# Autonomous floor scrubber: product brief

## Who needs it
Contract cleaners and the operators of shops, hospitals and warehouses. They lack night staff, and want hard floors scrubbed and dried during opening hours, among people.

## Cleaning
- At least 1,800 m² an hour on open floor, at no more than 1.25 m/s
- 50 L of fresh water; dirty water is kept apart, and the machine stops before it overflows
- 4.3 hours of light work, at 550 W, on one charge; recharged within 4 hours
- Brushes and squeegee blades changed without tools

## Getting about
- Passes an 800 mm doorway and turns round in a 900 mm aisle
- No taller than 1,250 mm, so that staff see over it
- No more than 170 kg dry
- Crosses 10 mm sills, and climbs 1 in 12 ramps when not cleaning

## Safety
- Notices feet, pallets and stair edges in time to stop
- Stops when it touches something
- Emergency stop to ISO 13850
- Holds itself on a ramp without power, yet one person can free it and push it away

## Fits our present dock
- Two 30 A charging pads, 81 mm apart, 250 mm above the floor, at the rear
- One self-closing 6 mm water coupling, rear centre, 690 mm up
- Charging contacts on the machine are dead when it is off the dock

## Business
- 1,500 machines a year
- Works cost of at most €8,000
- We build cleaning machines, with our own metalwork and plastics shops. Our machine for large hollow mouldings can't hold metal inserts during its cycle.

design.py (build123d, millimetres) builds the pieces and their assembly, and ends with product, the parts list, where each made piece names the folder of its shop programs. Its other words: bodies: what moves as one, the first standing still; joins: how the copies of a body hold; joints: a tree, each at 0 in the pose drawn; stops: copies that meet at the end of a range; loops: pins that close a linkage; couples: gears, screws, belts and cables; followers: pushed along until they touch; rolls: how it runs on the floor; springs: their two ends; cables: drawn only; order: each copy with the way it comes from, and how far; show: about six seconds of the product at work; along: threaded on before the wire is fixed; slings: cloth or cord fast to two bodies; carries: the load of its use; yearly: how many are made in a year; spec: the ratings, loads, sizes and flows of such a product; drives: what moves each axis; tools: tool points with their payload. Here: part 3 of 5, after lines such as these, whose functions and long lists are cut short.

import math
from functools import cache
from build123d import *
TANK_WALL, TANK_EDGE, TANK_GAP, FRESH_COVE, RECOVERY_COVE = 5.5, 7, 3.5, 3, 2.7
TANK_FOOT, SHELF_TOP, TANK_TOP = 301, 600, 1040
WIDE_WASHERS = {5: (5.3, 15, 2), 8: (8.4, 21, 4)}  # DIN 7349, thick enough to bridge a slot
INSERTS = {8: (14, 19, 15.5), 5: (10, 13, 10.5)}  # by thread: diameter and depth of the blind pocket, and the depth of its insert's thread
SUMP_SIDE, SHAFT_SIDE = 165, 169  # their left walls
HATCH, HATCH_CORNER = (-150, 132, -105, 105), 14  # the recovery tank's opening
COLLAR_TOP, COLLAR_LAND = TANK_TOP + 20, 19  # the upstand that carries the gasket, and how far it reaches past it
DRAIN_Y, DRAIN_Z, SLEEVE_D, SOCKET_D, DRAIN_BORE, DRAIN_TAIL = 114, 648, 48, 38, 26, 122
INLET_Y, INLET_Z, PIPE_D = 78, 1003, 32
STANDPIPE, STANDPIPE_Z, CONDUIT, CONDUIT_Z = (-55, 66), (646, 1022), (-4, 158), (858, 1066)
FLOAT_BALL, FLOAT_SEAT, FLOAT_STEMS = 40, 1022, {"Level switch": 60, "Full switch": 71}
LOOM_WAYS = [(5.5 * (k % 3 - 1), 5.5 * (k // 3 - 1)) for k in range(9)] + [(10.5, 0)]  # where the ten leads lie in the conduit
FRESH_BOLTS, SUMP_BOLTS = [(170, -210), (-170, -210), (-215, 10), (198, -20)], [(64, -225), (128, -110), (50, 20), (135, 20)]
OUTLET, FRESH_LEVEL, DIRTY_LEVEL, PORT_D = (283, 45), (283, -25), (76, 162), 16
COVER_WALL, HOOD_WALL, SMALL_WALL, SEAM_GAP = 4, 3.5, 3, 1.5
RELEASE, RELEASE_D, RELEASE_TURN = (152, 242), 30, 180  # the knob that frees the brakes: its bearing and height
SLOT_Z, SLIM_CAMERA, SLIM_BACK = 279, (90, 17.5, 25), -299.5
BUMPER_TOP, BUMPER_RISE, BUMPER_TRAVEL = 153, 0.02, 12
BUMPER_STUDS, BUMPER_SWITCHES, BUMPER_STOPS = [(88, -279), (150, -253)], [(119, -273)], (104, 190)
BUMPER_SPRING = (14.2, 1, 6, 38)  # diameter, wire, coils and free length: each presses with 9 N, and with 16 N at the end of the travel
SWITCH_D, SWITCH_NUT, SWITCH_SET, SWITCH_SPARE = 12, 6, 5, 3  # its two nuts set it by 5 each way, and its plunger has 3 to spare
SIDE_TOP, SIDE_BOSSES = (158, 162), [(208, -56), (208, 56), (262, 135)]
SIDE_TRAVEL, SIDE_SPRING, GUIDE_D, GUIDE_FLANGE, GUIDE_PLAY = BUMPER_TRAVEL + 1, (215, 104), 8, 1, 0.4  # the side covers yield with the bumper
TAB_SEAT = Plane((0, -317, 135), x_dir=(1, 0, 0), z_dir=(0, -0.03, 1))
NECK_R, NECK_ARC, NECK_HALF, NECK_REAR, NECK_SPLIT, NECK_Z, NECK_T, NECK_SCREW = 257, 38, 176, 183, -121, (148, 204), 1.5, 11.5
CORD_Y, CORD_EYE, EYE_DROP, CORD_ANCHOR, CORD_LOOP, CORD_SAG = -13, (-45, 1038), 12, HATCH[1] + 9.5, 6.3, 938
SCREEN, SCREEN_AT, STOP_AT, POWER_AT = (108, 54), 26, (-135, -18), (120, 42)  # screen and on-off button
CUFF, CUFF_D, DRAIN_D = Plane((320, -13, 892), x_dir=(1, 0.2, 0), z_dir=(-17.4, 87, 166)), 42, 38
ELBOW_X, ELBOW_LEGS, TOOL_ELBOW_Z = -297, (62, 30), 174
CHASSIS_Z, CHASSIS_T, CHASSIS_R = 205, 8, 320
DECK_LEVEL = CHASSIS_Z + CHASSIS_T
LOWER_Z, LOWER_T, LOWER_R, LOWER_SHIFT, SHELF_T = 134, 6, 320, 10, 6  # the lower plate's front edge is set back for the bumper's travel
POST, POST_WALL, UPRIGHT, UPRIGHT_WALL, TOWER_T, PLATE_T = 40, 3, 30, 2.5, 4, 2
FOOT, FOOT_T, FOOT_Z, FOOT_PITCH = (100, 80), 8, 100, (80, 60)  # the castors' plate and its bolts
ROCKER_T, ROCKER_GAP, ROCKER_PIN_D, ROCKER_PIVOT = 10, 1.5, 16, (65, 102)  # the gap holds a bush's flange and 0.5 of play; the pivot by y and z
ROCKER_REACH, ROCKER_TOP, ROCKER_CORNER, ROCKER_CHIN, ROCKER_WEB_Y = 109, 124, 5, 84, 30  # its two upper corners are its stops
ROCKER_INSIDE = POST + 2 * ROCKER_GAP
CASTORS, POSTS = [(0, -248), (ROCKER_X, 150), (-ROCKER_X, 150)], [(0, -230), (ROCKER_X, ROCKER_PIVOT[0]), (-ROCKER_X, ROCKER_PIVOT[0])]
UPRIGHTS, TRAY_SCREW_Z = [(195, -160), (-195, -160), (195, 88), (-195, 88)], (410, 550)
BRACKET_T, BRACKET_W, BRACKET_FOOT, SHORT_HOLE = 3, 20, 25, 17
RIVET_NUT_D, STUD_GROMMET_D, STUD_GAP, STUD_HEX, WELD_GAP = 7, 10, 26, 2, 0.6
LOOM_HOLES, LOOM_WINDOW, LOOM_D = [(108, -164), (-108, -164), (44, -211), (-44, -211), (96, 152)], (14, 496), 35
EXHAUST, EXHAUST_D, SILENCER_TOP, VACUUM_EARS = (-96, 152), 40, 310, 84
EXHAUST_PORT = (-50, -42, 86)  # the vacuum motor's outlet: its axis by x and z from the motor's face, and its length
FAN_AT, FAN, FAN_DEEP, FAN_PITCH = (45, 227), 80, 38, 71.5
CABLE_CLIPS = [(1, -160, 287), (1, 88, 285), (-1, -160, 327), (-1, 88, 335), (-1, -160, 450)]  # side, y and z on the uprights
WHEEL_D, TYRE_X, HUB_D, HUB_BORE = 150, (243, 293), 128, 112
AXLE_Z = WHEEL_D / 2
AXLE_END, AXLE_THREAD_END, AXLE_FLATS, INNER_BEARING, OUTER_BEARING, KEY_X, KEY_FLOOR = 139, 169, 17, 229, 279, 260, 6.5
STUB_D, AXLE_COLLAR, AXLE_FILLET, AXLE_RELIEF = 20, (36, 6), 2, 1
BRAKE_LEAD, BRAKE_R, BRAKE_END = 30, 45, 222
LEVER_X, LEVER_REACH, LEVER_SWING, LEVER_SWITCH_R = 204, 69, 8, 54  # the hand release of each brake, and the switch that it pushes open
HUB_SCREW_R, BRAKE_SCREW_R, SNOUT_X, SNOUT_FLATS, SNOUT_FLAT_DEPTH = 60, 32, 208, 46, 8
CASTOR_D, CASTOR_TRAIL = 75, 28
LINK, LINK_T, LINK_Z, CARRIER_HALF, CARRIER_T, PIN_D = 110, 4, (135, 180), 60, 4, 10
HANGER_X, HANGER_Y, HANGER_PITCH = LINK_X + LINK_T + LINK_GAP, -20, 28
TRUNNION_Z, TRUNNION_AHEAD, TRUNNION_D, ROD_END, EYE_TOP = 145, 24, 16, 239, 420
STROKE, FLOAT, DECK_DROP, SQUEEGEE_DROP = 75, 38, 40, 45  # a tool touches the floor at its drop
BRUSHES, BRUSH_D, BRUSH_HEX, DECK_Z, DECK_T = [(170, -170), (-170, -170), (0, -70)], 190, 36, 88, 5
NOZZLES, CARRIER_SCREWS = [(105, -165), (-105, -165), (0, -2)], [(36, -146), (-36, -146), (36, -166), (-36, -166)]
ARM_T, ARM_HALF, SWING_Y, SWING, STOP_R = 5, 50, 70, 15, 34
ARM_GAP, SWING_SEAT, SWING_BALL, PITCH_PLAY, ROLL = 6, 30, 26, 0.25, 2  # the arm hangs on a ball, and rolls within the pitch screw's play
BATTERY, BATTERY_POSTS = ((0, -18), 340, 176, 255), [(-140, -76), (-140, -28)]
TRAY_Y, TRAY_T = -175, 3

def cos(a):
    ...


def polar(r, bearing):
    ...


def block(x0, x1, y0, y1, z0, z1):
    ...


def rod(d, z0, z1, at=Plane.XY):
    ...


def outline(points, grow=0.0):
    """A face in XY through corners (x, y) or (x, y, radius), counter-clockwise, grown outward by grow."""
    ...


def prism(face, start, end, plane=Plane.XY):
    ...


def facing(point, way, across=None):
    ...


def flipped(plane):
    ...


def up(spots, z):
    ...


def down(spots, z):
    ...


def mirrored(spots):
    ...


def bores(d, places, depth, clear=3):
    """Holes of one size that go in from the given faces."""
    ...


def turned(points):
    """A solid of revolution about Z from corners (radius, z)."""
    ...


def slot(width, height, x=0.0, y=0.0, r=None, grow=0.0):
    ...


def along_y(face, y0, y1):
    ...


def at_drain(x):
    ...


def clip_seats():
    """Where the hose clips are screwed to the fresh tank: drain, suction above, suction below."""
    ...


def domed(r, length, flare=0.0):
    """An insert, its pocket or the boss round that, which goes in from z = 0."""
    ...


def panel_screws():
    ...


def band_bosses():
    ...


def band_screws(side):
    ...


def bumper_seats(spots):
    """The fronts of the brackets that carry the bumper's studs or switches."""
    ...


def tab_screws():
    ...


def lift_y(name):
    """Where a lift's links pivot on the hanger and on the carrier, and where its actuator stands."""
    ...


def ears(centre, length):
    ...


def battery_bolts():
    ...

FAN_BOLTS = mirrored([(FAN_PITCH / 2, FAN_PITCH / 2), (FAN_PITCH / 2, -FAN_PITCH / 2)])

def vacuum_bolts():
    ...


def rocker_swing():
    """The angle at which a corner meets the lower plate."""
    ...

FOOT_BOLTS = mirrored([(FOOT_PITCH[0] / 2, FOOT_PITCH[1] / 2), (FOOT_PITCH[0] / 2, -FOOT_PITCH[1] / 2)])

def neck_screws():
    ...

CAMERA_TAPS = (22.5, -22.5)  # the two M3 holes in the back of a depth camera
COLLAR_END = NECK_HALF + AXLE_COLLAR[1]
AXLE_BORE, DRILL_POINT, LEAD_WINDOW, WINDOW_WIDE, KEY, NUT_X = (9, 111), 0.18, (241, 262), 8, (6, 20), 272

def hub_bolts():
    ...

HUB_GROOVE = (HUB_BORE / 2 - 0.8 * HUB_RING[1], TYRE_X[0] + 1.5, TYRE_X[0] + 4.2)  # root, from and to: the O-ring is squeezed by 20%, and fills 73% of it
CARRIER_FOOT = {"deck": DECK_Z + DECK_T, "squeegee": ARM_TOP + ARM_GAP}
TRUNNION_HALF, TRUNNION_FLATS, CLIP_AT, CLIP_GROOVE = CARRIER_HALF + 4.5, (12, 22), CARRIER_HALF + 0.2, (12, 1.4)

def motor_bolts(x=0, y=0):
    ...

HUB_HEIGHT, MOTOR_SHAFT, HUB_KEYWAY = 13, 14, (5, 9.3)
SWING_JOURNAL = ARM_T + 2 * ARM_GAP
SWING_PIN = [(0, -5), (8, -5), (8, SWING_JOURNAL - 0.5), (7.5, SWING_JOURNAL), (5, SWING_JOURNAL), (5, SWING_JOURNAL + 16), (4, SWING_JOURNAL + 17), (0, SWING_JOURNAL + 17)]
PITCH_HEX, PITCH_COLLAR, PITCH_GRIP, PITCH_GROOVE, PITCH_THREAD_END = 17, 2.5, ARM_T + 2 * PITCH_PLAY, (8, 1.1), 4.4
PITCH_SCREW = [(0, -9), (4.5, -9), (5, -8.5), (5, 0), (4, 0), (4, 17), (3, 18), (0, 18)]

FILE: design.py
def make_pitch_screw():
    """Turned from hexagon bar. Its collar and an E-clip hold the arm between them."""
    root, wide = PITCH_GROOVE
    with BuildPart() as screw:
        with BuildSketch(Plane.XZ):
            add(outline(PITCH_SCREW))
        revolve(axis=Axis.Z)
        with BuildSketch():
            RegularPolygon(PITCH_HEX / 2, 6, major_radius=False)
        extrude(amount=PITCH_COLLAR)
        add(rod(12, -PITCH_GRIP - wide, -PITCH_GRIP).cut(rod(root, -20, 0)), mode=Mode.SUBTRACT)  # groove for an E-clip DIN 6799-8
    return screw.part


# ---------------------------------------------------------------- bought parts
def spun(points, cuts=(), extras=()):
    with BuildPart() as part:
        with BuildSketch(Plane.XZ):
            add(outline(points))
        revolve(axis=Axis.Z)
        if extras:
            add(list(extras))
        if cuts:
            add(list(cuts), mode=Mode.SUBTRACT)
    return part.part


def built(solids, cuts=()):
    with BuildPart() as part:
        add(list(solids))
        if cuts:
            add(list(cuts), mode=Mode.SUBTRACT)
    return part.part


def hexagon(flats, z0, z1):
    return prism(outline([polar(flats / 2 / cos(30), 30 + 60 * k) for k in range(6)]), z0, z1)


def make_ring(inner, outer, z0, z1):
    return spun([(inner / 2, z0), (outer / 2, z0), (outer / 2, z1), (inner / 2, z1)])


def make_screw(kind, d, length):
    shank = [(0, -length), (d * 0.38, -length), (d / 2, 0.6 - length), (d / 2, 0)]
    if kind == "ISO7380":
        r, h = {3: 2.85, 5: 4.75, 6: 5.25}[d], 0.55 * d
        return spun(shank + [(r, 0), (r, 0.15 * h), (0.9 * r, 0.4 * h), (0.4 * r, h), (0, h)], [hexagon(0.6 * d, 0.3 * h, h)])
    if kind == "ISO4762":
        r = {4: 3.5, 6: 5, 8: 6.5}[d]
        return spun(shank + [(r, 0), (r, 0.9 * d), (r - 0.1 * d, d), (0, d)], [hexagon(0.8 * d, 0.45 * d, d)])
    if kind == "ISO10642":
        return spun(shank[:3] + [(d / 2, -0.62 * d), (1.12 * d, 0), (0, 0)], [hexagon(0.6 * d, -0.4 * d, 0)])
    r, h = 0.95 * d, 0.83 * d
    return spun([(0, -length), (0.1 * d, -length), (d / 2, 0.8 * d - length), (d / 2, 0), (r, 0), (r, 0.58 * h), (0.65 * r, h), (0, h)], [block(-0.4, 0.4, -r / 2, r / 2, h / 2, h), block(-r / 2, r / 2, -0.4, 0.4, h / 2, h)])


def make_nut(d, flats, high, collar=0.0):
    return built([hexagon(flats, 0, high)] + ([rod(flats * 0.9, high, high + collar)] if collar else []), [rod(d, -1, 30)])


def make_clip(groove, outside, t):
    return built([rod(outside, 0, t)], [rod(groove, -1, 2), block(-groove * 0.42, groove * 0.42, -outside, 0, -1, 2)])


def make_clevis_pin(grip, d=PIN_D, groove=(8, 1.1)):
    r, (root, wide) = d / 2 - 0.02, groove
    end = -grip - wide - 0.21 * d
    return spun([(0, end), (r - 0.48, end), (r, end + 0.5), (r, -grip - wide), (root / 2, -grip - wide), (root / 2, -grip), (r, -grip), (r, 0), (0.75 * d, 0), (0.75 * d, d / 4), (0, d / 4)])


def make_bush(d=PIN_D, length=LINK_T):
    return spun([(d / 2 + 0.03, -length), (d / 2 + 1, -length), (d / 2 + 1, 0), (d / 2 + 4, 0), (d / 2 + 4, 1), (d / 2 + 0.03, 1)])


def make_cover_guide():
    """z = 0 is the lower plate's top."""
    low = -LOWER_T - GUIDE_PLAY
    return spun([(2.2, low), (GUIDE_D / 2, low), (GUIDE_D / 2, 0), (7, 0), (7, GUIDE_FLANGE), (2.2, GUIDE_FLANGE)])


def make_swing_bearing():
    """z = 0 is the ball's centre; its collar lies under the arm, and its lip clips over the top."""
    r, z = SWING_SEAT / 2, ARM_T / 2
    return spun([(0, -z - 1.5), (r + 1.5, -z - 1.5), (r + 1.5, -z), (r, -z), (r, z), (r + 0.3, z), (r - 0.5, z + 1.5), (0, z + 1.5)], [Solid.make_sphere(SWING_BALL / 2 + 0.05)])


def make_swing_ball():
    half = SWING_JOURNAL / 2 - 0.1
    return built([Solid.make_sphere(SWING_BALL / 2) & rod(40, -half, half)], [rod(2 * SWING_PIN[1][0] + 0.06, -20, 20)])


def make_shoulder_screw(d, shoulder, thread, length, head):
    return spun([(0, -shoulder - length), (thread / 2, -shoulder - length), (thread / 2, -shoulder), (d / 2 - 0.02, -shoulder), (d / 2 - 0.02, 0), (head / 2, 0), (head / 2, d * 0.65), (0, d * 0.65)], [hexagon(d / 2, d * 0.25, d)])


def make_insert(size):
    # Its knurls stand 0.5 over the pocket's diameter and melt into the boss; they are not drawn
    d, length, depth = INSERTS[size]
    return built([domed(d / 2, length - 1.5)], [rod(size, -depth, 1)])


def make_rivet_nut():
    # Its flush head and the bulge behind the sheet are left off
    return spun([(2.5, -11.5), (RIVET_NUT_D / 2, -11.5), (RIVET_NUT_D / 2, 0), (2.7, 0), (2.7, -5), (2.5, -5)])


def make_thumb_screw():
    return spun([(0, -16), (1.9, -16), (2.5, -15.4), (2.5, 0), (10, 0), (10, 4), (0, 4)], [Rot(0, 0, 20 * k) * block(9.5, 11, -0.5, 0.5, 0, 4) for k in range(18)])


def make_ball_stud():
    """z = 0 is the face of the bumper's boss; the spring's end coil grips the step on its hexagon."""
    ball, step = STUD_GAP + BRACKET_T + 2, BUMPER_SPRING[0] / 2 - BUMPER_SPRING[1]
    return spun([(0, -13), (0.4, -13), (2.1, -10), (2.1, 0), (step, 0), (step, 4), (2.85, 4), (2.85, ball), (3.5, ball), (3.7, ball + 0.4), (3.7, ball + 2), (1.8, ball + 5), (0, ball + 5)], extras=[hexagon(16, 0, STUD_HEX)])


def make_bumper_switch():
    """z = 0 is the back of its bracket, and the plunger points along z."""
    r, barrel, floor = SWITCH_D / 2, SWITCH_NUT + SWITCH_SET, -3 - BUMPER_TRAVEL - SWITCH_SPARE
    return spun([(0, -36), (r + 1, -36), (r + 1, -barrel), (r, -barrel), (r, BRACKET_T + barrel), (3.05, BRACKET_T + barrel), (3.05, floor), (0, floor)])


def make_switch_plunger():
    return spun([(0, -3), (3, -3), (3, STUD_GAP + BRACKET_T), (0, STUD_GAP + BRACKET_T)])


def make_stud_grommet():
    r = STUD_GROMMET_D / 2
    return spun([(3, -2), (r - 0.4, -2), (r + 0.8, -0.5), (r + 0.8, 0), (r + 0.2, 0), (r + 0.2, BRACKET_T), (r + 2, BRACKET_T), (r + 2, BRACKET_T + 2), (3, BRACKET_T + 2)])


def make_loom_grommet():
    r = LOOM_D / 2
    return spun([(r - 2.5, -9), (r - 0.5, -9), (r + 0.5, -7.5), (r + 0.5, 0), (r + 1.5, 0), (r + 1.5, 1.5), (r - 2.5, 1.5)])


def make_cable_clip():
    return built([along_y(slot(22, 28, 0, 14, 3), -5, 5), block(-11, 11, -9, 9, 0, 2)], [along_y(slot(19, 24.5, 0, 14.25, 2), -6, 6)])


def make_lid_cord():
    """A loop through the lid's fin, a loop through the hatch's rim, and the slack between them, which hangs in the tank."""
    loop, (x, z) = CORD_LOOP, CORD_EYE
    eye, anchor = Vector(x, CORD_Y, z - (EYE_DROP + 3) / 2), Vector((HATCH[1] + CORD_ANCHOR - 2.5) / 2, CORD_Y, COLLAR_TOP - TANK_WALL / 2)
    slack = Edge.make_spline([eye + (0, 0, -loop), Vector(50, CORD_Y, CORD_SAG), anchor + (-0.7 * loop, 0, -0.7 * loop)], [Vector(0.3, 0, -1), Vector(0.6, 0, 1)])
    line = Solid.sweep(Face(Wire.make_circle(1.9, facing(slack @ 0, slack % 0, (0, 1, 0)))), Wire([slack]))
    return built([line, Solid.make_torus(loop, 2, facing(eye, (1, 0, 0))), Solid.make_torus(loop, 2, facing(anchor, (0, 1, 0)))])


def make_stator():
    """27 teeth with their windings, on a keyed hub; its slot is open toward the bearing, so that it slides on with its cable threaded."""
    z0, z1 = 250, 274
    slots = [Rot(0, 0, 360 * k / 27) * block(44, 52, -1.2, 1.2, z0 - 1, z1 + 1) for k in range(27)]
    stack = [(10.03, INNER_BEARING + 12), (13.5, INNER_BEARING + 12), (13.5, 252), (31, 252), (31, 246.5), (44, 246.5), (44, z0), (50.5, z0), (50.5, z1), (44, z1), (44, 277.5), (31, 277.5), (31, 260), (16, 260), (16, NUT_X), (10.03, NUT_X)]
    return spun(stack, slots + [block(0, 12.8, -3.02, 3.02, 240, 273), block(-24, 0, -4, 4, 240, 261)])


def make_magnet_ring():
    gaps = [Rot(0, 0, 12 * k) * block(50, 53.5, -0.6, 0.6, 248, 276) for k in range(30)]
    return spun([(51, 249), (HUB_BORE / 2 - 0.02, 249), (HUB_BORE / 2 - 0.02, 275), (51, 275)], gaps)


def make_key():
    return built([prism(slot(KEY[1], KEY[0], r=2.99), KEY_FLOOR, KEY_FLOOR + KEY[0], facing((0, 0, KEY_X), (1, 0, 0), (0, 0, 1)))])


def make_axle_lock_nut():
    return spun([(10, NUT_X), (14, NUT_X), (16, NUT_X + 1), (16, NUT_X + 6), (10, NUT_X + 6)], [Rot(0, 0, 90 * k) * block(14, 17, -2, 2, NUT_X, NUT_X + 6) for k in range(4)])


def make_cable_seal():
    return spun([(3, AXLE_END - 3), (6, AXLE_END - 3), (6, AXLE_END), (4.8, AXLE_END), (4.8, AXLE_END + 10), (3, AXLE_END + 10)])


def lever_pivot():
    return facing((0, 0, LEVER_X), (0, 1, 0))


def lever_switch():
    """The face of the lever where it meets the switch's plunger."""
    return facing((LEVER_SWITCH_R, 0, LEVER_X - 2.5), (0, 0, 1))


LEVER_SWITCH_TRAVEL = 9


def make_brake():
    """Its housing closes round the disc, and its own seal runs on the hub cover's snout. The lever points along x, and the switch lies under it."""
    recess = AXLE_COLLAR[0] / 2 + 2, COLLAR_END + AXLE_FILLET + 1
    wall = [(recess[0], NECK_HALF), (BRAKE_R, NECK_HALF), (BRAKE_R, BRAKE_END, 3), (26.05, BRAKE_END), (26.05, SNOUT_X + 8.5), (42, SNOUT_X + 8.5), (42, SNOUT_X - 1.3), (13.5, SNOUT_X - 1.3), (13.5, recess[1]), recess]
    pins = [rod(6, *ends, lever_pivot()) for ends in ((BRAKE_R - 1, BRAKE_R + 5), (-BRAKE_R - 5, 1 - BRAKE_R))]
    switch = block(BRAKE_R - 2, LEVER_SWITCH_R + 5, -7, 7, NECK_HALF + 0.5, LEVER_X - 14)
    return spun(wall, bores(6, down([(0, BRAKE_SCREW_R), (0, -BRAKE_SCREW_R)], NECK_HALF), 14) + [rod(4.1, -15 - LEVER_SWITCH_TRAVEL, 0, lever_switch())], pins + [switch])


def make_brake_plunger():
    return built([rod(4, -15, 0, lever_switch())])


def make_brake_lever():
    stirrup = make_ring(2 * BRAKE_R + 4, 2 * BRAKE_R + 10, LEVER_X - 6, LEVER_X + 6) & block(-6, 60, -60, 60, 0, 300)
    return built([stirrup, block(BRAKE_R + 3, LEVER_REACH + 4, -5, 5, LEVER_X - 2.5, LEVER_X + 2.5)], [rod(6.1, -60, 60, lever_pivot())])


def make_release_body():
    """z = 0 is the band's face."""
    r = RELEASE_D / 2
    return spun([(0, -42), (r - 1, -42), (r - 1, -16), (r, -16), (r, 0), (r + 6, 0), (r + 6, 3), (5.05, 3), (5.05, -5), (8.1, -5), (8.1, -12), (0, -12)])


def make_release_knob():
    flutes = [rod(9, 6, 20, at) for at in up([polar(25, 45 * k) for k in range(8)], 0)]
    return spun([(0, -11.9), (8, -11.9), (8, -5.1), (5, -5.1), (5, 3.1), (23, 3.1), (22, 16, 3), (0, 16)], flutes + [make_ring(14, 15, 15, 17), block(-1, 1, -4, 4, 6, 17)])  # the lock's barrel and keyway


def make_brake_disc():
    return spun([(14, SNOUT_X - 1), (41, SNOUT_X - 1), (41, SNOUT_X + 4), (31, SNOUT_X + 4), (31, SNOUT_X + 8), (14, SNOUT_X + 8)],
                [rod(52.1, SNOUT_X, SNOUT_X + 9) & block(-SNOUT_FLATS / 2 - 0.03, SNOUT_FLATS / 2 + 0.03, -30, 30, 0, 300)])


def make_castor_plate():
    return built([prism(slot(*FOOT, r=8), FOOT_Z - 3, FOOT_Z), rod(56, FOOT_Z - 11, FOOT_Z - 3), rod(14, FOOT_Z - 16, FOOT_Z - 11), rod(22, FOOT_Z - 19, FOOT_Z - 16)], bores(9, up(FOOT_BOLTS, FOOT_Z), 4))


def make_castor_fork():
    z = FOOT_Z - 11.1
    cheek = outline([(-24, z - 1), (-20, 66), (CASTOR_TRAIL - 8, CASTOR_D / 2 - 13, 10), (CASTOR_TRAIL + 14, CASTOR_D / 2 - 4, 10), (22, z - 1)])
    return built([rod(58, z - 4.8, z), prism(cheek, 14, 17, Plane.YZ), prism(cheek, -17, -14, Plane.YZ), rod(10, -19, 19, facing((0, CASTOR_TRAIL, CASTOR_D / 2), (1, 0, 0)))], [rod(14.1, 70, 100)])


def make_roller(d, wide, bore):
    return spun([(bore / 2 + 0.05, -wide / 2), (d / 2, -wide / 2, wide / 5), (d / 2, wide / 2, wide / 5), (bore / 2 + 0.05, wide / 2)])


def make_actuator():
    z0 = ROD_END + 4
    eye = facing((0, 0, EYE_TOP), (1, 0, 0))
    return built([prism(slot(30, 34, r=8), z0, EYE_TOP - 45), prism(slot(40, 76, 0, 20, 16), EYE_TOP - 50, EYE_TOP - 14), rod(36, EYE_TOP - 125, EYE_TOP - 49, up([(0, 38)], 0)[0]), block(-21.8, 21.8, -10, 10, EYE_TOP - 15, EYE_TOP), rod(20, -21.8, 21.8, eye)],
                 [rod(PIN_D + 0.05, -30, 30, eye), rod(18.1, z0 - 1, ROD_END + 116)])


def make_actuator_rod():
    return spun([(3, ROD_END), (9, ROD_END), (9, ROD_END + 115.9), (0, ROD_END + 115.9), (0, ROD_END + 14), (3, ROD_END + 14)])


def make_gearmotor():
    """z = 0 is its flange."""
    fins = [Rot(0, 0, 20 * k) * block(44, 52, -2.5, 2.5, 26, 53) for k in range(18)]
    return spun([(7.1, -2.5), (20, -2.5), (20, 0), (46, 0), (46, 22), (50, 22), (50, 52, 3), (0, 52), (0, 20), (12.1, 20), (12.1, 8), (7.1, 8)], fins + bores(5, down(motor_bolts(), 0), 10))


def make_gearmotor_shaft():
    low = -DECK_T - 2 - HUB_HEIGHT
    return spun([(2.5, low), (6.98, low), (6.98, low + HUB_HEIGHT), (9, low + HUB_HEIGHT), (9, -2.7), (7, -2.7), (7, 8.1), (12, 8.1), (12, 19.9), (0, 19.9), (0, low + 13), (2.5, low + 13)], extras=[block(5, 9, -2.48, 2.48, low + 1, low + HUB_HEIGHT - 1)])


def make_pot_magnet():
    return spun([(2.7, 0), (2.7, -2.1), (5.6, -5), (15, -5), (15, 0)])

def make_brush():
    """z = 0 is the floor of its socket; the bristles stand in three rings."""
    low = DECK_DROP - 68
    rings = [turned([(r0, low), (r1, low), (r1 - 2, -3), (r0 + 2, -3)]) for r0, r1 in ((36, 53), (57, 74), (78, BRUSH_D / 2))]
    return spun([(8, -4), (BRUSH_D / 2 - 2, -4), (BRUSH_D / 2 - 2, 4), (72, 4), (70, 0), (32, 0), (28, 12), (8, 12)], [hexagon(BRUSH_HEX + 0.4, 0, 13), rod(32, -2, 1)] + bores(8, up([polar(66, 45 * k) for k in range(8)], 0), 4.5), rings)


def make_keeper():
    """The steel disc in a brush's socket."""
    return make_ring(16, 32, -2, 0)


def make_fitting(d, nut, stem, barb=6):
    """A bulkhead fitting, nozzle or probe: a neck in the hole, a hexagon on the face and a stem outside."""
    return spun([(barb / 2 - 1, -8), (d / 2, -8), (d / 2, 0), (barb / 2, 0), (barb / 2, stem), (barb / 2 - 1, stem)], extras=[hexagon(nut, 0, 5).cut(rod(barb - 1, -1, 6))])


def make_level_switch(stem):
    return spun([(0, -stem), (7.5, -stem), (7.5, 24 - stem), (4, 24 - stem), (4, -12), (7, -12), (7, -10), (4, -10), (4, 10), (0, 10)], extras=[hexagon(19, 1.5, 6)])


def make_switch_seal():
    """The sleeve that a level switch's nut swells in the tank's hole."""
    return spun([(4, -10), (PORT_D / 2 + 0.5, -10), (PORT_D / 2 + 0.5, 0), (11, 0), (11, 1.5), (4, 1.5)])


def make_filler():
    # The welded neck and its screw cap are drawn as one
    return spun([(20, -12), (25, -12), (25, 0), (31, 0), (31, 13, 3), (0, 13), (0, 9), (20, 9)], [Rot(0, 0, 45 * k) * rod(8, 3, 14, up([(33, 0)], 0)[0]) for k in range(8)])


def make_unit(wide, long, high, ribs=0):
    """A housed unit with a screw ear at each end, long along y."""
    grooves = [block(x - 1.5, x + 1.5, -long, long, high - 6, high + 1) for x in ((k - (ribs - 1) / 2) * 8 for k in range(ribs))]
    return built([prism(slot(wide, long, r=5), 0, high), prism(slot(min(wide - 4, 30), long + 28, r=6), 0, 3)], grooves + bores(5.5, up(ears((0, 0), long), 3), 4, 1))


def make_pump(wide, long, high):
    axis = facing((0, 0, high - 25), (0, 1, 0))
    return built([prism(slot(wide - 10, long + 28, r=6), 0, 3), block(-18, 18, -40, 50, 2, 16), rod(44, -long / 2, 18, axis), rod(50, 18, long / 2, axis), rod(9, -wide / 2, wide / 2, facing((0, 44, high - 25), (1, 0, 0)))], bores(5.5, up(ears((0, 0), long), 3), 4, 1))


def make_can(wide, long, high):
    return built([prism(slot(24, long + 28, r=6), 0, 3), prism(slot(wide, long, r=6), 0, high * 0.4), rod(wide - 4, high * 0.4, high - 6), rod(8, high - 6, high, up([(0, 8)], 0)[0]), rod(8, high - 6, high, up([(0, -8)], 0)[0])], bores(5.5, up(ears((0, 0), long), 3), 4, 1))


def make_battery():
    """Its far foot has open slots, which slide under the heads of two studs."""
    (x, y), long, wide, high = BATTERY
    feet = prism(slot(long + 50, 166, r=5), 0, 3)
    posts = [rod(16, high - 13, high, at) for at in up(BATTERY_POSTS, 0)]
    slots = [prism(slot(30, 8.4, u + 10.8, v - y), -1, 4) for u, v in battery_bolts() if u > 0]
    return built([prism(slot(long, wide, r=10), 0, high - 12), feet, *posts], slots + bores(6.6, up([(u, v - y) for u, v in battery_bolts() if u < 0], 3), 4, 1))


def make_vacuum_motor():
    """z = 0 is its mounting face."""
    horn, spots = facing((EXHAUST_PORT[0], 0, EXHAUST_PORT[1]), (0, 1, 0)), [(x - STANDPIPE[0], y - STANDPIPE[1]) for x, y in vacuum_bolts()]
    body = [(0, -120), (44, -120, 6), (44, -76), (72.5, -76, 8), (72.5, 0, 6), (20, 0), (20, -24), (0, -24)]
    lugs = [prism(slot(32, 18, VACUUM_EARS - 7), -3, 0, facing((0, 0, 0), (0, 0, 1), (*spot, 0))) for spot in spots]
    return spun(body, bores(5.5, up(spots, 0), 4) + [rod(EXHAUST_D - 4, 40, EXHAUST_PORT[2], horn)], [rod(EXHAUST_D, 0, EXHAUST_PORT[2], horn), *lugs])


def make_exhaust_hose():
    x, y, z = STANDPIPE[0] + EXHAUST_PORT[0], STANDPIPE[1] + EXHAUST_PORT[2], SHELF_TOP - SHELF_T + EXHAUST_PORT[1]
    with BuildLine(mode=Mode.PRIVATE) as path:
        FilletPolyline((x, y - 16, z), (x, y + 40, z), (x, y + 40, 450), (*EXHAUST, 365), (*EXHAUST, SILENCER_TOP + 2), radius=38)
    with BuildPart() as hose:
        with BuildSketch(facing((x, y - 16, z), (0, 1, 0))):
            Circle(EXHAUST_D / 2 + 3)
            Circle(EXHAUST_D / 2 - 1, mode=Mode.SUBTRACT)
        sweep(path=path.wire())
    return hose.part


def make_silencer():
    """A foam-lined can whose neck snaps into the chassis plate; the air leaves it downward, under the machine."""
    r, low = EXHAUST_D / 2, CHASSIS_Z - 8
    neck = [(r - 2, low), (21.5, low), (22.4, CHASSIS_Z - 1), (22.4, CHASSIS_Z), (21.9, CHASSIS_Z), (21.9, DECK_LEVEL)]
    return spun(neck + [(31, DECK_LEVEL, 3), (31, SILENCER_TOP, 5), (r, SILENCER_TOP), (r, SILENCER_TOP + 24), (r - 2, SILENCER_TOP + 24)])


FLOAT_ASIDE, FLOAT_FLOOR = 62, -57


def make_float_cage():
    """z = 0 is the standpipe's top. A duct leads over to the cage, whose ball rises to its seat if the full switch fails."""
    cage, seat = Pos(FLOAT_ASIDE, 0), FLOAT_SEAT - STANDPIPE_Z[1]
    slots = [cage * Rot(0, 0, 30 * k) * block(22, 32, -2.5, 2.5, FLOAT_FLOOR + 3, seat - 8) for k in range(12)]
    return built([prism(slot(110, 48, 31, 0), 2, 40), rod(30, -12, 2), cage * turned([(0, FLOAT_FLOOR - 3), (30, FLOAT_FLOOR - 3, 4), (30, seat), (22, 3), (0, 3)])],
                 [prism(slot(104, 42, 31, 0), 5, 37), rod(26, -13, 6), cage * rod(34, seat - 1, 6), cage * rod(54, FLOAT_FLOOR, seat), *slots])


def make_float_ball():
    return built([Pos(FLOAT_ASIDE, 0, FLOAT_FLOOR + FLOAT_BALL / 2) * Solid.make_sphere(FLOAT_BALL / 2)])


def make_vacuum_cuff():
    """Its spigot sits in the motor's inlet and its neck on the standpipe, both 5% tight. Its funnel catches the pipe from 6 aside, and its folds let it stay there."""
    low, foot = SHELF_TOP - SHELF_T - 12, STANDPIPE_Z[0]
    folds = [(21, SHELF_TOP + 4), (29, SHELF_TOP + 12), (22, SHELF_TOP + 20), (29, SHELF_TOP + 28), (21.8, SHELF_TOP + 36)]
    outside = [(19.5, low), (21, low + 3), *folds, (21.8, foot + 18), (29, foot + 30)]
    return spun(outside + [(r - 2.8, z) for r, z in outside[:0:-1]] + [(18.2, low)])


def make_fan():
    frame = prism(slot(FAN, FAN, r=4), 0, FAN_DEEP).cut(rod(FAN - 4, -1, FAN_DEEP + 1))
    # The impeller is left off
    struts = [Rot(0, 0, 45 + 90 * k) * block(0, FAN / 2 - 1, -1.5, 1.5, FAN_DEEP - 4, FAN_DEEP) for k in range(4)]
    return built([frame, rod(36, 3, FAN_DEEP), *struts], bores(4.5, up(FAN_BOLTS, FAN_DEEP), FAN_DEEP + 1))


def make_fan_filter():
    """z = 0 is the chassis plate's underside; the mat between its bars is left off."""
    gaps = [prism(slot(7, FAN - 12, 9 * k - 31.5, 0, 1), -6, 1) for k in range(8)]
    return built([prism(slot(FAN, FAN, r=4), -5, 0)], gaps)


def make_sonar_horn():
    return spun([(7.8, 0.05), (20, 0.05), (19, 4, 1), (14, 4), (7.8, 1)])


def make_float_socket():
    return spun([(19.5, -24), (24, -24), (24, 2), (14.7, 2), (14.7, -12), (16.9, -12), (16.9, 0), (19.5, 0)])


def make_scan_lidar():
    """It hangs head down through the chassis plate, whose top is z = 0."""
    return spun([(0, -39), (20, -39, 2), (21, -25), (23, -25), (23, 0), (24, 0), (24, 22, 3), (0, 22)], bores(5.5, up([(32, 0), (-32, 0)], 3), 4, 1), [prism(slot(76, 14), 0, 3)])


def make_dome_lidar():
    """z = 0 is the top of the pod."""
    base = prism(slot(65, 78, r=5), -SMALL_WALL - 14, -SMALL_WALL)
    dome = Solid.make_sphere(31, Plane.XY.offset(5.5), angle1=0) & rod(70, 5.5, 40)
    return built([base, rod(58, -SMALL_WALL, 1.5), rod(62, 1.5, 5.5), dome], bores(3, up(mirrored([(27, -34), (27, 34)]), -SMALL_WALL), 8, 0))


def make_depth_camera():
    """z = 0 is its back."""
    lenses = [rod(d, 24.4, 26, at) for d, at in zip((16, 16, 9), up([(37, 0), (-37, 0), (0, 0)], 0))]
    return built([prism(slot(94, 25, r=9), 0, 25)], lenses + bores(3, down([(x, 0) for x in CAMERA_TAPS], 0), 6))


def make_slim_camera():
    """z = 0 is its back; its lenses lie just behind the band's slot, which clips nothing of their view."""
    wide, high, deep = SLIM_CAMERA
    return built([prism(slot(wide, high), 0, deep)], bores(9, up([(25, 0), (-25, 0), (0, 0)], deep), 0.4) + bores(3, down([(x, 0) for x in CAMERA_TAPS], 0), 6))


def make_colour_camera():
    return built([prism(slot(30, 20, r=2), -6, 0), rod(12, 0, 2)])


def make_sonar():
    return spun([(0, -16), (10, -16), (10, -COVER_WALL - 0.3), (7.95, -COVER_WALL - 0.3), (7.95, 0), (0, 0)])


def make_floor_sensor():
    """z = 0 is the facet's outer face."""
    return built([prism(slot(16, 11, r=1), -SMALL_WALL - 7, -SMALL_WALL), rod(8.8, -SMALL_WALL, 0)])


def make_screen():
    return built([prism(slot(*SCREEN, r=3, grow=4), -SMALL_WALL - 7, -SMALL_WALL), prism(slot(*SCREEN, r=3, grow=-0.3), -SMALL_WALL, 0)])


def make_stop_button():
    return spun([(0, -38), (10.5, -38), (10.5, -14), (11, -14), (11, 0), (15, 0), (15, 8), (12, 8), (12, 14), (20, 16), (20, 23, 3), (0, 26)])


def make_power_button():
    return spun([(0, -24), (10.5, -24), (10.5, -14), (11, -14), (11, 0), (12.5, 0), (12, 2), (0, 2)])


def make_contact():
    return spun([(0, -26), (4, -26), (4, 0), (16, 0), (16, 3, 1), (0, 3)])


def make_lug():
    """A ring terminal whose barrel is bent up beside the nut."""
    return built([prism(slot(27, 16, 5.5), 0, 1.5), rod(7, 0, 18, up([(14, 0)], 0)[0])], [rod(8.4, -1, 3)])


def make_drain_socket():
    """z = 0 is the sump's outer face."""
    return spun([(16, -15), (SOCKET_D / 2, -15), (SOCKET_D / 2, 0), (22, 0), (22, 3), (17.5, 3), (17, 2.5), (17, -4), (16, -4)])


def make_drain_tail():
    """Thread M32 x 1.5, a groove that squeezes its O-ring by 20%, a collar, and the barb that the hose is swaged on."""
    r, end = DRAIN_BORE / 2, DRAIN_TAIL
    return spun([(r, -15), (15.2, -15), (16, -14), (16, -3.8), (16.9, -3.8), (16.9, -2.4), (15, -2.4), (15, 1), (16.9, 1), (16.9, 3), (19, 3), (19, 7), (16, 7), (16, end - 30),
                 (14.5, end - 30), (14.5, end - 12), (15.3, end - 12), (14, end), (r, end)])


def make_loom_seal():
    """z = 0 is the conduit's top; a slit leads to each lead's hole, and is not drawn."""
    r = PIPE_D / 2
    return spun([(0, 0), (r - 0.8, 0), (r - 0.8, -12), (r + 2.5, -12), (r + 2.5, 6, 2), (0, 6)], bores(4.1, up(LOOM_WAYS, 6), 7))


def make_pad():
    return spun([(0, -7), (4.2, -7), (4.2, 0), (15, 0), (15, TANK_GAP + 0.3), (0, TANK_GAP + 0.3)])


def make_knob():
    lobes = [rod(16, 36, 50, at) for at in up([polar(24, 72 * k) for k in range(5)], 0)]
    return spun([(0, -15), (3, -15), (3, 0), (8, 0), (7, 34), (20, 40), (20, 48, 4), (0, 49)], lobes)


def make_elbow():
    """The corner is the origin; the hose's leg points to -z and the pipe's leg to +x."""
    long, short = ELBOW_LEGS
    r, pipe = 23, facing((0, 0, 0), (1, 0, 0))

    def bend(d):
        return Solid.revolve(Face(Wire.make_circle(d / 2, Plane.XY.offset(-r))), 90, Axis((r, 0, -r), (0, 1, 0)))
    return built([bend(44), rod(44, -34, -r), rod(50, -long, -34), rod(44, r, short, pipe)], [bend(26), rod(26, -36, -r), rod(PIPE_D - 2.4, -long - 1, -36), rod(PIPE_D - 2.4, r - 6, short + 1, pipe)])


def make_p_clip(d, mouth=0):
    """The screw's hole is the origin; the hose runs along y. With a mouth, the hose pulls out by hand."""
    axis = facing((d / 2 + 9, 0, d / 2 + 2), (0, 1, 0))
    opening = [block(d / 2 + 9, d + 20, -11, 11, d / 2 + 2 - mouth / 2, d / 2 + 2 + mouth / 2)] if mouth else []
    return built([rod(d + 4, -10, 10, axis), block(-8, d / 2 + 9, -10, 10, 0, 2)], [rod(d - 0.4, -11, 11, axis), rod(5.5, -1, 3), *opening])


def clip_frames():
    """Each P-clip's place, with its hose's diameter."""
    runs = [(0.1, 0.6, -0.8), (-0.09, 0.05, -1), (-0.1, 0.06, -1)]
    frames = [facing(seat.origin, seat.z_dir, Vector(run).cross(seat.z_dir) * side) for seat, run, side in zip(clip_seats(), runs, (1, -1, -1))]
    return list(zip(frames, (DRAIN_D, PIPE_D, PIPE_D)))


def through_clip(frame, d):
    points = [frame.from_local_coords((d / 2 + 9, y, d / 2 + 2)) for y in (-9, 9)]
    return sorted(points, key=lambda p: -p.Z)


def ribbed_hose(points, ways, d, pitch, bore, cuff=0, collar=(0, 0)):
    path = Edge.make_spline([Vector(p) for p in points], [Vector(w) for w in ways])
    count, across, outer, inner = 2 * round(path.length / pitch), Vector(1, 0, 0), [], []
    for k in range(count + 1):
        at = facing(path @ (k / count), path % (k / count), across)
        across = at.x_dir
        proud = collar[0] < (count - k) * pitch / 2 < collar[1]  # the collar is measured from the far end
        outer.append(Wire.make_circle(d / 2 + 3 if proud else d / 2 - (0.3 if k * pitch / 2 < cuff else 0 if k % 2 else 2), at))
        if k % 4 == 0 or k == count:
            inner.append(Wire.make_circle(bore / 2, at.offset(0.5 * ((k == count) - (k == 0)))))
    return Solid.make_loft(outer, ruled=True), Solid.make_loft(inner, ruled=True)


def make_drain_hose():
    points = [CUFF.origin, (326, -58, 835), (322, -98, 775), (321, -118, 725), *through_clip(*clip_frames()[0]), (333, -62, 652), (337.5, 0, DRAIN_Z), (332, 56, DRAIN_Z), (319, 100, DRAIN_Z), (294, DRAIN_Y, DRAIN_Z)]
    outer, inner = ribbed_hose(points, [-CUFF.z_dir, (-1, 0, 0)], DRAIN_D, 7, 26, collar=(26, 44))
    cuff = CUFF * turned([(0, -0.2), (CUFF_D / 2 + 1, -0.2), (CUFF_D / 2 + 1, 34), (CUFF_D / 2 - 1, 36), (CUFF_D / 2 - 1, 84), (CUFF_D / 2, 86), (CUFF_D / 2, 180), (0, 180)])
    sleeve = rod(DRAIN_D - 2, SUMP_SIDE + DRAIN_TAIL - 29, 294.2, at_drain(0))
    return built([outer, cuff, sleeve], [inner, rod(26.5, 0, 181, CUFF), rod(28, 140, 293.8, at_drain(0))])


SUCTION_END = (-262, 178, 182)


def make_suction_hose():
    clips = [p for clip in clip_frames()[1:] for p in through_clip(*clip)]
    points = [(ELBOW_X, INLET_Y, INLET_Z - 37), (ELBOW_X, INLET_Y, 943), (ELBOW_X - 1, INLET_Y + 6, 890), *clips, (-326, 104, 520), (-331, 110, 380), (-331, 114, 260), (-328, 118, 212), (-302, 142, 183), SUCTION_END]
    outer, inner = ribbed_hose(points, [(0, 0, -1), (0.7, 0.7, 0)], PIPE_D, 7, 24, 26)
    return built([outer], [inner])


def make_drain_cap():
    return spun([(CUFF_D / 2, 136), (25, 136), (25, 184), (0, 184), (0, 180), (CUFF_D / 2, 180)])


def make_cap_strap():
    rings = [rod(58, 128, 135.5).cut(rod(CUFF_D, 120, 140)), rod(56, 180, 187).cut(rod(50, 170, 184)).cut(rod(36, 180, 190))]
    return built(rings + [block(-12, -4, -28, -24.2, 130, 184), block(4, 12, 24, 34, 174, 182).cut(rod(50, 170, 184))])


# ---------------------------------------------------------------- where each copy goes, in the order of assembly
COPIES, BODIES, STEPS, JOINS, JOINTS, LOOPS, DRIVES, STOPS, SPRINGS, FOLLOWERS, COUPLES = {}, {"frame": []}, {}, [], [], [], [], [], [], [], []
HOME, ABOVE, BELOW, FRONT, BACK, LEFT, RIGHT = Location(), (0, 0, 1), (0, 0, -1), (0, -1, 0), (0, 1, 0), (1, 0, 0), (-1, 0, 0)


def place(piece, spots, body="frame"):
    """Enters copies of a piece, and gives their names."""
    names = []
    for spot in spots if isinstance(spots, list) else [spots]:
        COPIES.setdefault(piece, []).append(spot.location if isinstance(spot, Plane) else spot)
        names.append(f"{piece}-{len(COPIES[piece])}")
    BODIES.setdefault(body, []).extend(names)
    return names


def put(names, way=None, travel=40, into="robot", **more):
    """One step of the order; a name with @ is a group that was built aside."""
    for name in names:
        if name[0] == "@":
            STEPS.setdefault(into, []).append({"group": name[1:], "steps": STEPS.pop(name[1:])})
    STEPS.setdefault(into, []).append({"put": list(names), **({"from": [round(v, 4) for v in Vector(way)], "travel": travel} if way else {}), **more})
    return names


def fit(piece, spots, way=None, travel=40, into="robot", body="frame", join=None, **more):
    """Places copies and puts them in: from the way given, or each along its own z."""
    spots = spots if isinstance(spots, list) else [spots]
    names = place(piece, spots, body)
    for name, spot in zip(names, spots):
        put([name], None if more or into not in STEPS else way or (spot if isinstance(spot, Plane) else Plane(spot)).z_dir, travel, into, **more)
    if join:
        JOINS.extend([name, *join] for name in names)
    return names


def joint(name, on, moves, at, axis, kind="hinge", **more):
    JOINTS.append({"name": name, "type": kind, "on": on, "moves": moves, "at": list(Vector(at)), "axis": list(Vector(axis)), **more})


def standing(seat, foot):
    """A bracket's place: its hole on the seat, its foot the way given."""
    out = Vector(seat.z_dir.X, seat.z_dir.Y, 0).normalized()
    return Plane(seat.origin, x_dir=-Vector(foot).cross(out), z_dir=out)


# Welded frame: MIG fillet welds, powder coated as one. The hangers stand in slots, the rest is set in a jig. The hangers are reamed in line afterwards,
# from the side: nothing of the frame stands across their four axes
[chassis] = fit("Chassis plate", Pos(0, 0, CHASSIS_Z), into="frame")
SIDES = {"left": 1, "right": -1}
TURN = {1: HOME, -1: Rot(0, 0, 180)}
hangers = fit("Link hanger", [facing((x, HANGER_Y, 0), LEFT) for x in (HANGER_X, -HANGER_X - LINK_T)], BELOW, into="frame", join=(chassis, "weld"))
posts = fit("Castor post", up(POSTS[:1], FOOT_Z + FOOT_T), BELOW, into="frame", join=(chassis, "weld"))
posts += fit("Rocker post", up(POSTS[1:], ROCKER_CHIN), BELOW, into="frame", join=(chassis, "weld"))
fit("Short bracket", [standing(at.offset(-NECK_T - 0.2), ABOVE) for at in sum(neck_screws(), [])], BELOW, into="frame", join=(chassis, "weld"))
[lower] = fit("Lower plate", Pos(0, 0, LOWER_Z), BELOW, 120, "frame")
JOINS += [[lower, other, "weld"] for other in posts]
fit("Castor foot", up(CASTORS[:1], FOOT_Z), BELOW, into="frame", join=(posts[0], "weld"))
for piece, spots in (("Bumper bracket", BUMPER_STUDS), ("Switch bracket", BUMPER_SWITCHES)):
    fit(piece, [standing(flipped(at), ABOVE) for at in bumper_seats(spots)], BELOW, into="frame", join=(lower, "weld"))
band_seats = [at.offset(-COVER_WALL - 0.16) for side in (1, -1) for at in band_screws(side)]
fit("Band bracket", [standing(at, BELOW) for at in band_seats], ABOVE, into="frame", join=(chassis, "weld"))
fit("Front band bracket", [standing(flipped(at), BELOW) for at in band_bosses()], ABOVE, into="frame", join=(chassis, "weld"))
panel_seats = [standing(at, ABOVE).offset(-COVER_WALL - 1.7) for at in panel_screws()]
fit("Panel bracket", standing(panel_seats[-1], BELOW), ABOVE, into="frame", join=(chassis, "weld"))
uprights = fit("Upright", up(UPRIGHTS, DECK_LEVEL), ABOVE, into="frame", join=(chassis, "weld"))
[shelf] = fit("Shelf", Pos(0, 0, SHELF_TOP - SHELF_T), ABOVE, into="frame")
JOINS += [[shelf, other, "weld"] for other in uprights]
fit("Short bracket", panel_seats[:-1], BELOW, into="frame", join=(shelf, "weld"))
fit("Tank post", up(SUMP_BOLTS, SHELF_TOP), ABOVE, into="frame", join=(shelf, "weld"))
put(["@frame"])

# Rivet nuts, grommets and clips go into the coated frame
tray_seats = [facing((x, TRAY_Y, z), FRONT) for x, z in mirrored([(UPRIGHTS[0][0], z) for z in TRAY_SCREW_Z])]
for piece in ("Short bracket", "Band bracket", "Panel bracket"):
    for k, spot in enumerate(COPIES[piece], 1):
        fit("Rivet nut M5", spot, travel=14, join=(f"{piece}-{k}", "crimp"))
for k, seat in enumerate(tray_seats):
    fit("Rivet nut M5", seat, travel=14, join=(uprights[k % 2], "crimp"))
for k, seat in enumerate(bumper_seats(BUMPER_STUDS), 1):
    fit("Stud grommet", seat, BACK, 8, join=(f"Bumper bracket-{k}", "press"))
fit("Loom grommet", up(LOOM_HOLES, DECK_LEVEL), ABOVE, 12, join=(chassis, "press"))
fit("Loom grommet", up([CONDUIT], SHELF_TOP), ABOVE, 12, join=(shelf, "press"))
for side, y, z in CABLE_CLIPS:
    x = side * UPRIGHTS[0][0]
    fit("Cable clip", facing((x + side * UPRIGHT / 2, y, z), (side, 0, 0), ABOVE), travel=8, join=(uprights[UPRIGHTS.index((x, y))], "glue"))
fit("Front neck", HOME, FRONT, 150)
fit("Rear neck", HOME, BACK, 330)
fit("Screw M5x16", sum(neck_screws(), []), travel=18)


def castor(name, x, y, on, into):
    fork, wheel, axle = f"{name} castor fork", f"{name} castor wheel", facing((x, y + CASTOR_TRAIL, CASTOR_D / 2), LEFT)
    put(place("Castor plate", Pos(x, y), on) + place("Castor fork", Pos(x, y), fork) + place("Castor wheel", axle, wheel), BELOW, 60, into)
    fit("Screw M8x12", down([(x + u, y + v) for u, v in FOOT_BOLTS], FOOT_Z - 3), BELOW, 14, into, on)
    joint(f"{name} castor swivel", on, fork, (x, y, FOOT_Z - 11), ABOVE)
    joint(f"{name} castor roll", fork, wheel, axle.origin, LEFT)


# Running gear. Each driven wheel shares a rocker with a rear castor, so the body stands on three points, without a spring: the front castor and
# the two pivots. On a 10 mm sill and at the foot of a 5 degree ramp the rockers tilt, and the driven wheels keep their share of the load, 400 N each when it scrubs full.
castor("front", *CASTORS[0], "frame", "robot")
ROCKER_GRIP = ROCKER_INSIDE + 2 * ROCKER_T + 0.5
for (name, side), (x, y) in zip(SIDES.items(), CASTORS[1:]):
    drive, wheel, hub, cover, out, back = f"{name} drive", f"{name} wheel", f"{name} hub", f"{name} hub cover", (side, 0, 0), (-side, 0, 0)
    rocker, bogie, lever, plunger = f"{name} rocker", f"{name} bogie", f"{name} brake lever", f"{name} brake switch"
    pivot, faces = facing((x, *ROCKER_PIVOT), out), [x + way * side * ROCKER_INSIDE / 2 for way in (1, -1)]
    outside, inside = (facing((face + way * side * ROCKER_T / 2 - ROCKER_T / 2, 0, 0), LEFT) for face, way in zip(faces, (1, -1)))
    [foot] = fit("Castor foot", up([(x, y)], FOOT_Z), into=rocker, body=rocker)
    sides = fit("Rocker", outside, ABOVE, 30, rocker, rocker, (foot, "weld")) + fit("Rocker cheek", inside, ABOVE, 30, rocker, rocker, (foot, "weld"))
    [web] = fit("Rocker web", Plane((x, ROCKER_WEB_Y + FOOT_T / 2, 0), x_dir=out, z_dir=(0, -side, 0)), ABOVE, 90, rocker, rocker)
    JOINS += [[web, other, "weld"] for other in sides]
    put(["@" + rocker], into=bogie)
    for face, way, other in zip(faces, (back, out), sides):
        fit("Rocker bush", facing((face, *ROCKER_PIVOT), way), travel=12, into=bogie, body=rocker, join=(other, "press"))
    joint(rocker, "frame", rocker, pivot.origin, LEFT, range=[-rocker_swing(), rocker_swing()], holds_by="load")
    STOPS += [{"joint": rocker, "at": end * rocker_swing(), "between": [sides[0], lower]} for end in (-1, 1)]
    castor(name, x, y, rocker, bogie)

    [axle] = fit("Axle", TURN[side] * Plane((0, 0, AXLE_Z), x_dir=BACK, z_dir=LEFT).location, into=drive, body=rocker)
    keyed = COPIES["Axle"][-1]
    trailing = keyed * TURN[side]  # both levers point to the rear
    brake = place("Brake", trailing, rocker) + place("Brake disc", keyed, wheel) + place("Brake lever", trailing, lever) + place("Brake switch plunger", trailing, plunger)
    put(brake, out, 120, drive)
    [lid] = fit("Hub cover", keyed, into=cover, body=wheel)
    fit("Lip seal", keyed, back, 12, cover, wheel, (lid, "press"))
    fit("Hub seal", keyed * Pos(0, 0, sum(HUB_GROOVE[1:]) / 2), into=cover, body=wheel, in_place="opened")  # it is stretched over the spigot
    inner = place("Bearing 6004 inner", keyed * Pos(0, 0, INNER_BEARING), rocker) + place("Bearing 6004 outer", keyed * Pos(0, 0, INNER_BEARING), wheel)
    put(inner, out, 20, cover)
    fit("Encoder ring", keyed, out, 10, cover, wheel, (lid, "glue"))
    put(["@" + cover], out, 90, drive)
    fit("Key", keyed, (0, side, 0), 10, drive, rocker, (axle, "press"))
    [stator] = fit("Stator", keyed, into=f"{name} stator", body=rocker)
    fit("Encoder head", keyed, back, 12, f"{name} stator", rocker, (stator, "glue"))
    put([f"@{name} stator"], out, 60, drive)
    fit("Axle lock nut", keyed, out, 20, drive, rocker)  # it clamps the stator and the inner bearing to the axle's shoulder, and so keeps the wheel on
    outer = place("Bearing 6002 inner", keyed * Pos(0, 0, OUTER_BEARING), rocker) + place("Bearing 6002 outer", keyed * Pos(0, 0, OUTER_BEARING), wheel)
    put(outer, out, 15, drive)
    [shell] = fit("Wheel hub", keyed, into=hub, body=wheel)
    [rotor] = fit("Magnet ring", keyed, back, 40, hub, wheel, (shell, "glue"))
    fit("Tyre", keyed, out, 55, hub, wheel, (shell, "glue"))
    put(["@" + hub], out, 55, drive)
    fit("Screw M4x16", [keyed * at.location for at in down(hub_bolts(), TYRE_X[0] - 6)], back, 20, drive, wheel)
    JOINS += [[stator, axle, "glue"], [inner[0], axle, "press"], [outer[0], axle, "press"], [inner[1], lid, "press"], [outer[1], shell, "press"]]
    put(["@" + drive], out, 45, bogie)
    fit("Axle nut", keyed * Pos(0, 0, NECK_HALF - ROCKER_T) * Rot(180, 0, 0), back, 29, bogie, rocker)
    fit("Screw M6x20", [keyed * at.location for at in down([(0, BRAKE_SCREW_R), (0, -BRAKE_SCREW_R)], NECK_HALF - ROCKER_T)], back, 24, bogie, rocker)
    fit("Cable seal", keyed, back, 14, bogie, rocker, (axle, "press"))  # the cable's contacts are pushed into their plug after it is threaded
    put(["@" + bogie], BELOW, 90)
    head = flipped(pivot).offset(ROCKER_GRIP / 2)
    fit("Rocker pin", head, back, 75)
    fit("E-clip 12", facing(head.offset(-ROCKER_GRIP - CLIP_GROOVE[1] + 0.05).origin, back, Vector(BACK).cross(Vector(back))), BACK, 16)
    joint(lever, rocker, lever, (side * LEVER_X, 0, AXLE_Z), (0, 0, side), range=[0, LEVER_SWING])
    COUPLES.append({"follows": lever, "drive": "brake release", "ratio": LEVER_SWING / RELEASE_TURN, "cable": True})
    joint(plunger, rocker, plunger, (side * (LEVER_X - 15), LEVER_SWITCH_R, AXLE_Z), back, "slide", range=[0, LEVER_SWITCH_TRAVEL])
    FOLLOWERS.append({"joint": plunger, "between": [brake[3], brake[2]], "toward": -1})
    joint(wheel, rocker, wheel, (side * sum(TYRE_X) / 2, 0, AXLE_Z), LEFT)
    DRIVES.append({"joint": wheel, "by": [stator, rotor], "rated": 6, "peak": 18, "speed": 840, "brake": True})

# Bumper and side covers. The bumper slides on four sprung ball studs, and pulls off with them by hand, which opens the way to the brushes.
# It pushes the side covers back with it, so that their seam stays shut. Its two switches lie in the stop chain and are closed only in a window
# of 4 mm: 2 mm of push stops the robot, and so does taking the bumper off. The other 10 mm stop it from 0.13 m/s, its creep beside what the
# scanners and depth cameras see; at speed it is they that protect
[bumper] = fit("Bumper", HOME, into="bumper", body="bumper")
fit("Pull tab", TAB_SEAT, ABOVE, 25, "bumper", "bumper")
fit("Plastic screw 2.9", tab_screws(), travel=12, into="bumper", body="bumper")
fit("Skirt", HOME, BELOW, 40, "bumper", "bumper", (bumper, "glue"))
for at in bumper_seats(BUMPER_STUDS):
    fit("Ball stud", at.offset(-STUD_GAP), BACK, 15, "bumper", "bumper")
    [spring] = fit("Bumper spring", at.offset(STUD_HEX - STUD_GAP), BACK, 25, "bumper", "bumper")
    SPRINGS.append({"copy": spring, "from": ["bumper", list(at.offset(STUD_HEX - STUD_GAP).origin)], "to": ["frame", list(at.origin)]})
joint("bumper", "frame", "bumper", bumper_seats(BUMPER_STUDS)[0].origin, BACK, "slide", range=[0, BUMPER_TRAVEL], holds_by="load")
STOPS += [{"joint": "bumper", "at": 0, "between": ["Ball stud-1", "Stud grommet-1"]}, {"joint": "bumper", "at": BUMPER_TRAVEL, "between": [bumper, lower]}]
for name, at in zip(SIDES, bumper_seats(BUMPER_SWITCHES)):
    seat, slide = flipped(at.offset(BRACKET_T)), f"{name} bumper switch"
    switch, plunger = put(place("Bumper switch", seat) + place("Bumper switch plunger", seat, slide), into=slide)
    fit("Switch nut", flipped(seat), FRONT, 36, slide)
    put(["@" + slide], BACK, 34)
    fit("Switch nut", flipped(at), FRONT, 28)
    joint(slide, "frame", slide, at.origin, BACK, "slide", range=[0, BUMPER_TRAVEL])
    FOLLOWERS.append({"joint": slide, "between": [plunger, bumper], "toward": -1})
put(["@bumper"], FRONT, 300)
fit("Neck cove", HOME, FRONT, 170, join=("Front neck-1", "glue"))
for name, side in SIDES.items():
    slide, spots, (x, y) = f"{name} side cover", [(side * x, y) for x, y in SIDE_BOSSES], SIDE_SPRING
    seat, under = facing((side * x, y, LOWER_Z + LOWER_T / 2), BACK), LOWER_Z - GUIDE_PLAY
    [spring] = fit("Bumper spring", seat, path=[[0, -10, 0], [0, 0, 14], [side * 180, 0, 0]])
    guides = fit("Cover guide", up(spots, LOWER_Z + LOWER_T), ABOVE, 8, body=slide)
    [cover] = fit(f"{name.title()} side cover", HOME, body=slide, path=[[0, 0, 12], [side * 180, 0, 0]])
    fit("Wide washer M5", down(spots, under), BELOW, 6, body=slide)
    fit("Plastic screw 4.2x19", down(spots, under - WIDE_WASHERS[5][2]), BELOW, 22, body=slide)
    joint(slide, "frame", slide, (*spots[0], LOWER_Z + LOWER_T / 2), BACK, "slide", range=[0, SIDE_TRAVEL])
    STOPS += [{"joint": slide, "at": end, "between": [guides[0], lower]} for end in (0, SIDE_TRAVEL)]
    FOLLOWERS.append({"joint": slide, "between": [cover, bumper], "toward": -1})
    SPRINGS.append({"copy": spring, "from": [slide, list(seat.origin)], "to": ["frame", list(seat.offset(STUD_GAP - STUD_HEX).origin)]})


def pinned(seat, grip, body, into="robot", piece="Link pin", clip=BELOW, **more):
    """A clevis pin from its head's face, with its E-clip."""
    fit(piece, seat, seat.z_dir, grip + 5, into, body, **more)
    fit("E-clip 8", facing(seat.offset(-grip - 1.05).origin, seat.z_dir, Vector(clip).cross(seat.z_dir)), clip, 12, into, body)


def trunnion(name):
    y = lift_y(name)[2]
    fit("Trunnion", Plane((0, y, TRUNNION_Z), x_dir=ABOVE, z_dir=LEFT), LEFT, 135, name, f"{name} trunnion")
    fit("E-clip 12", [facing((x, y, TRUNNION_Z), LEFT, FRONT) for x in (CLIP_AT + 0.05, -CLIP_AT - 1.35)], BELOW, 16, name, f"{name} trunnion")


# Brush deck
fit("Deck plate", Pos(0, 0, DECK_Z), into="deck", body="deck")
fit("Deck carrier", HOME, ABOVE, 20, "deck", "deck")
fit("Screw M6x16", up(CARRIER_SCREWS, CARRIER_FOOT["deck"] + CARRIER_T), ABOVE, 18, "deck", "deck")
fit("Lock nut M6", down(CARRIER_SCREWS, DECK_Z), BELOW, 10, "deck", "deck")
trunnion("deck")
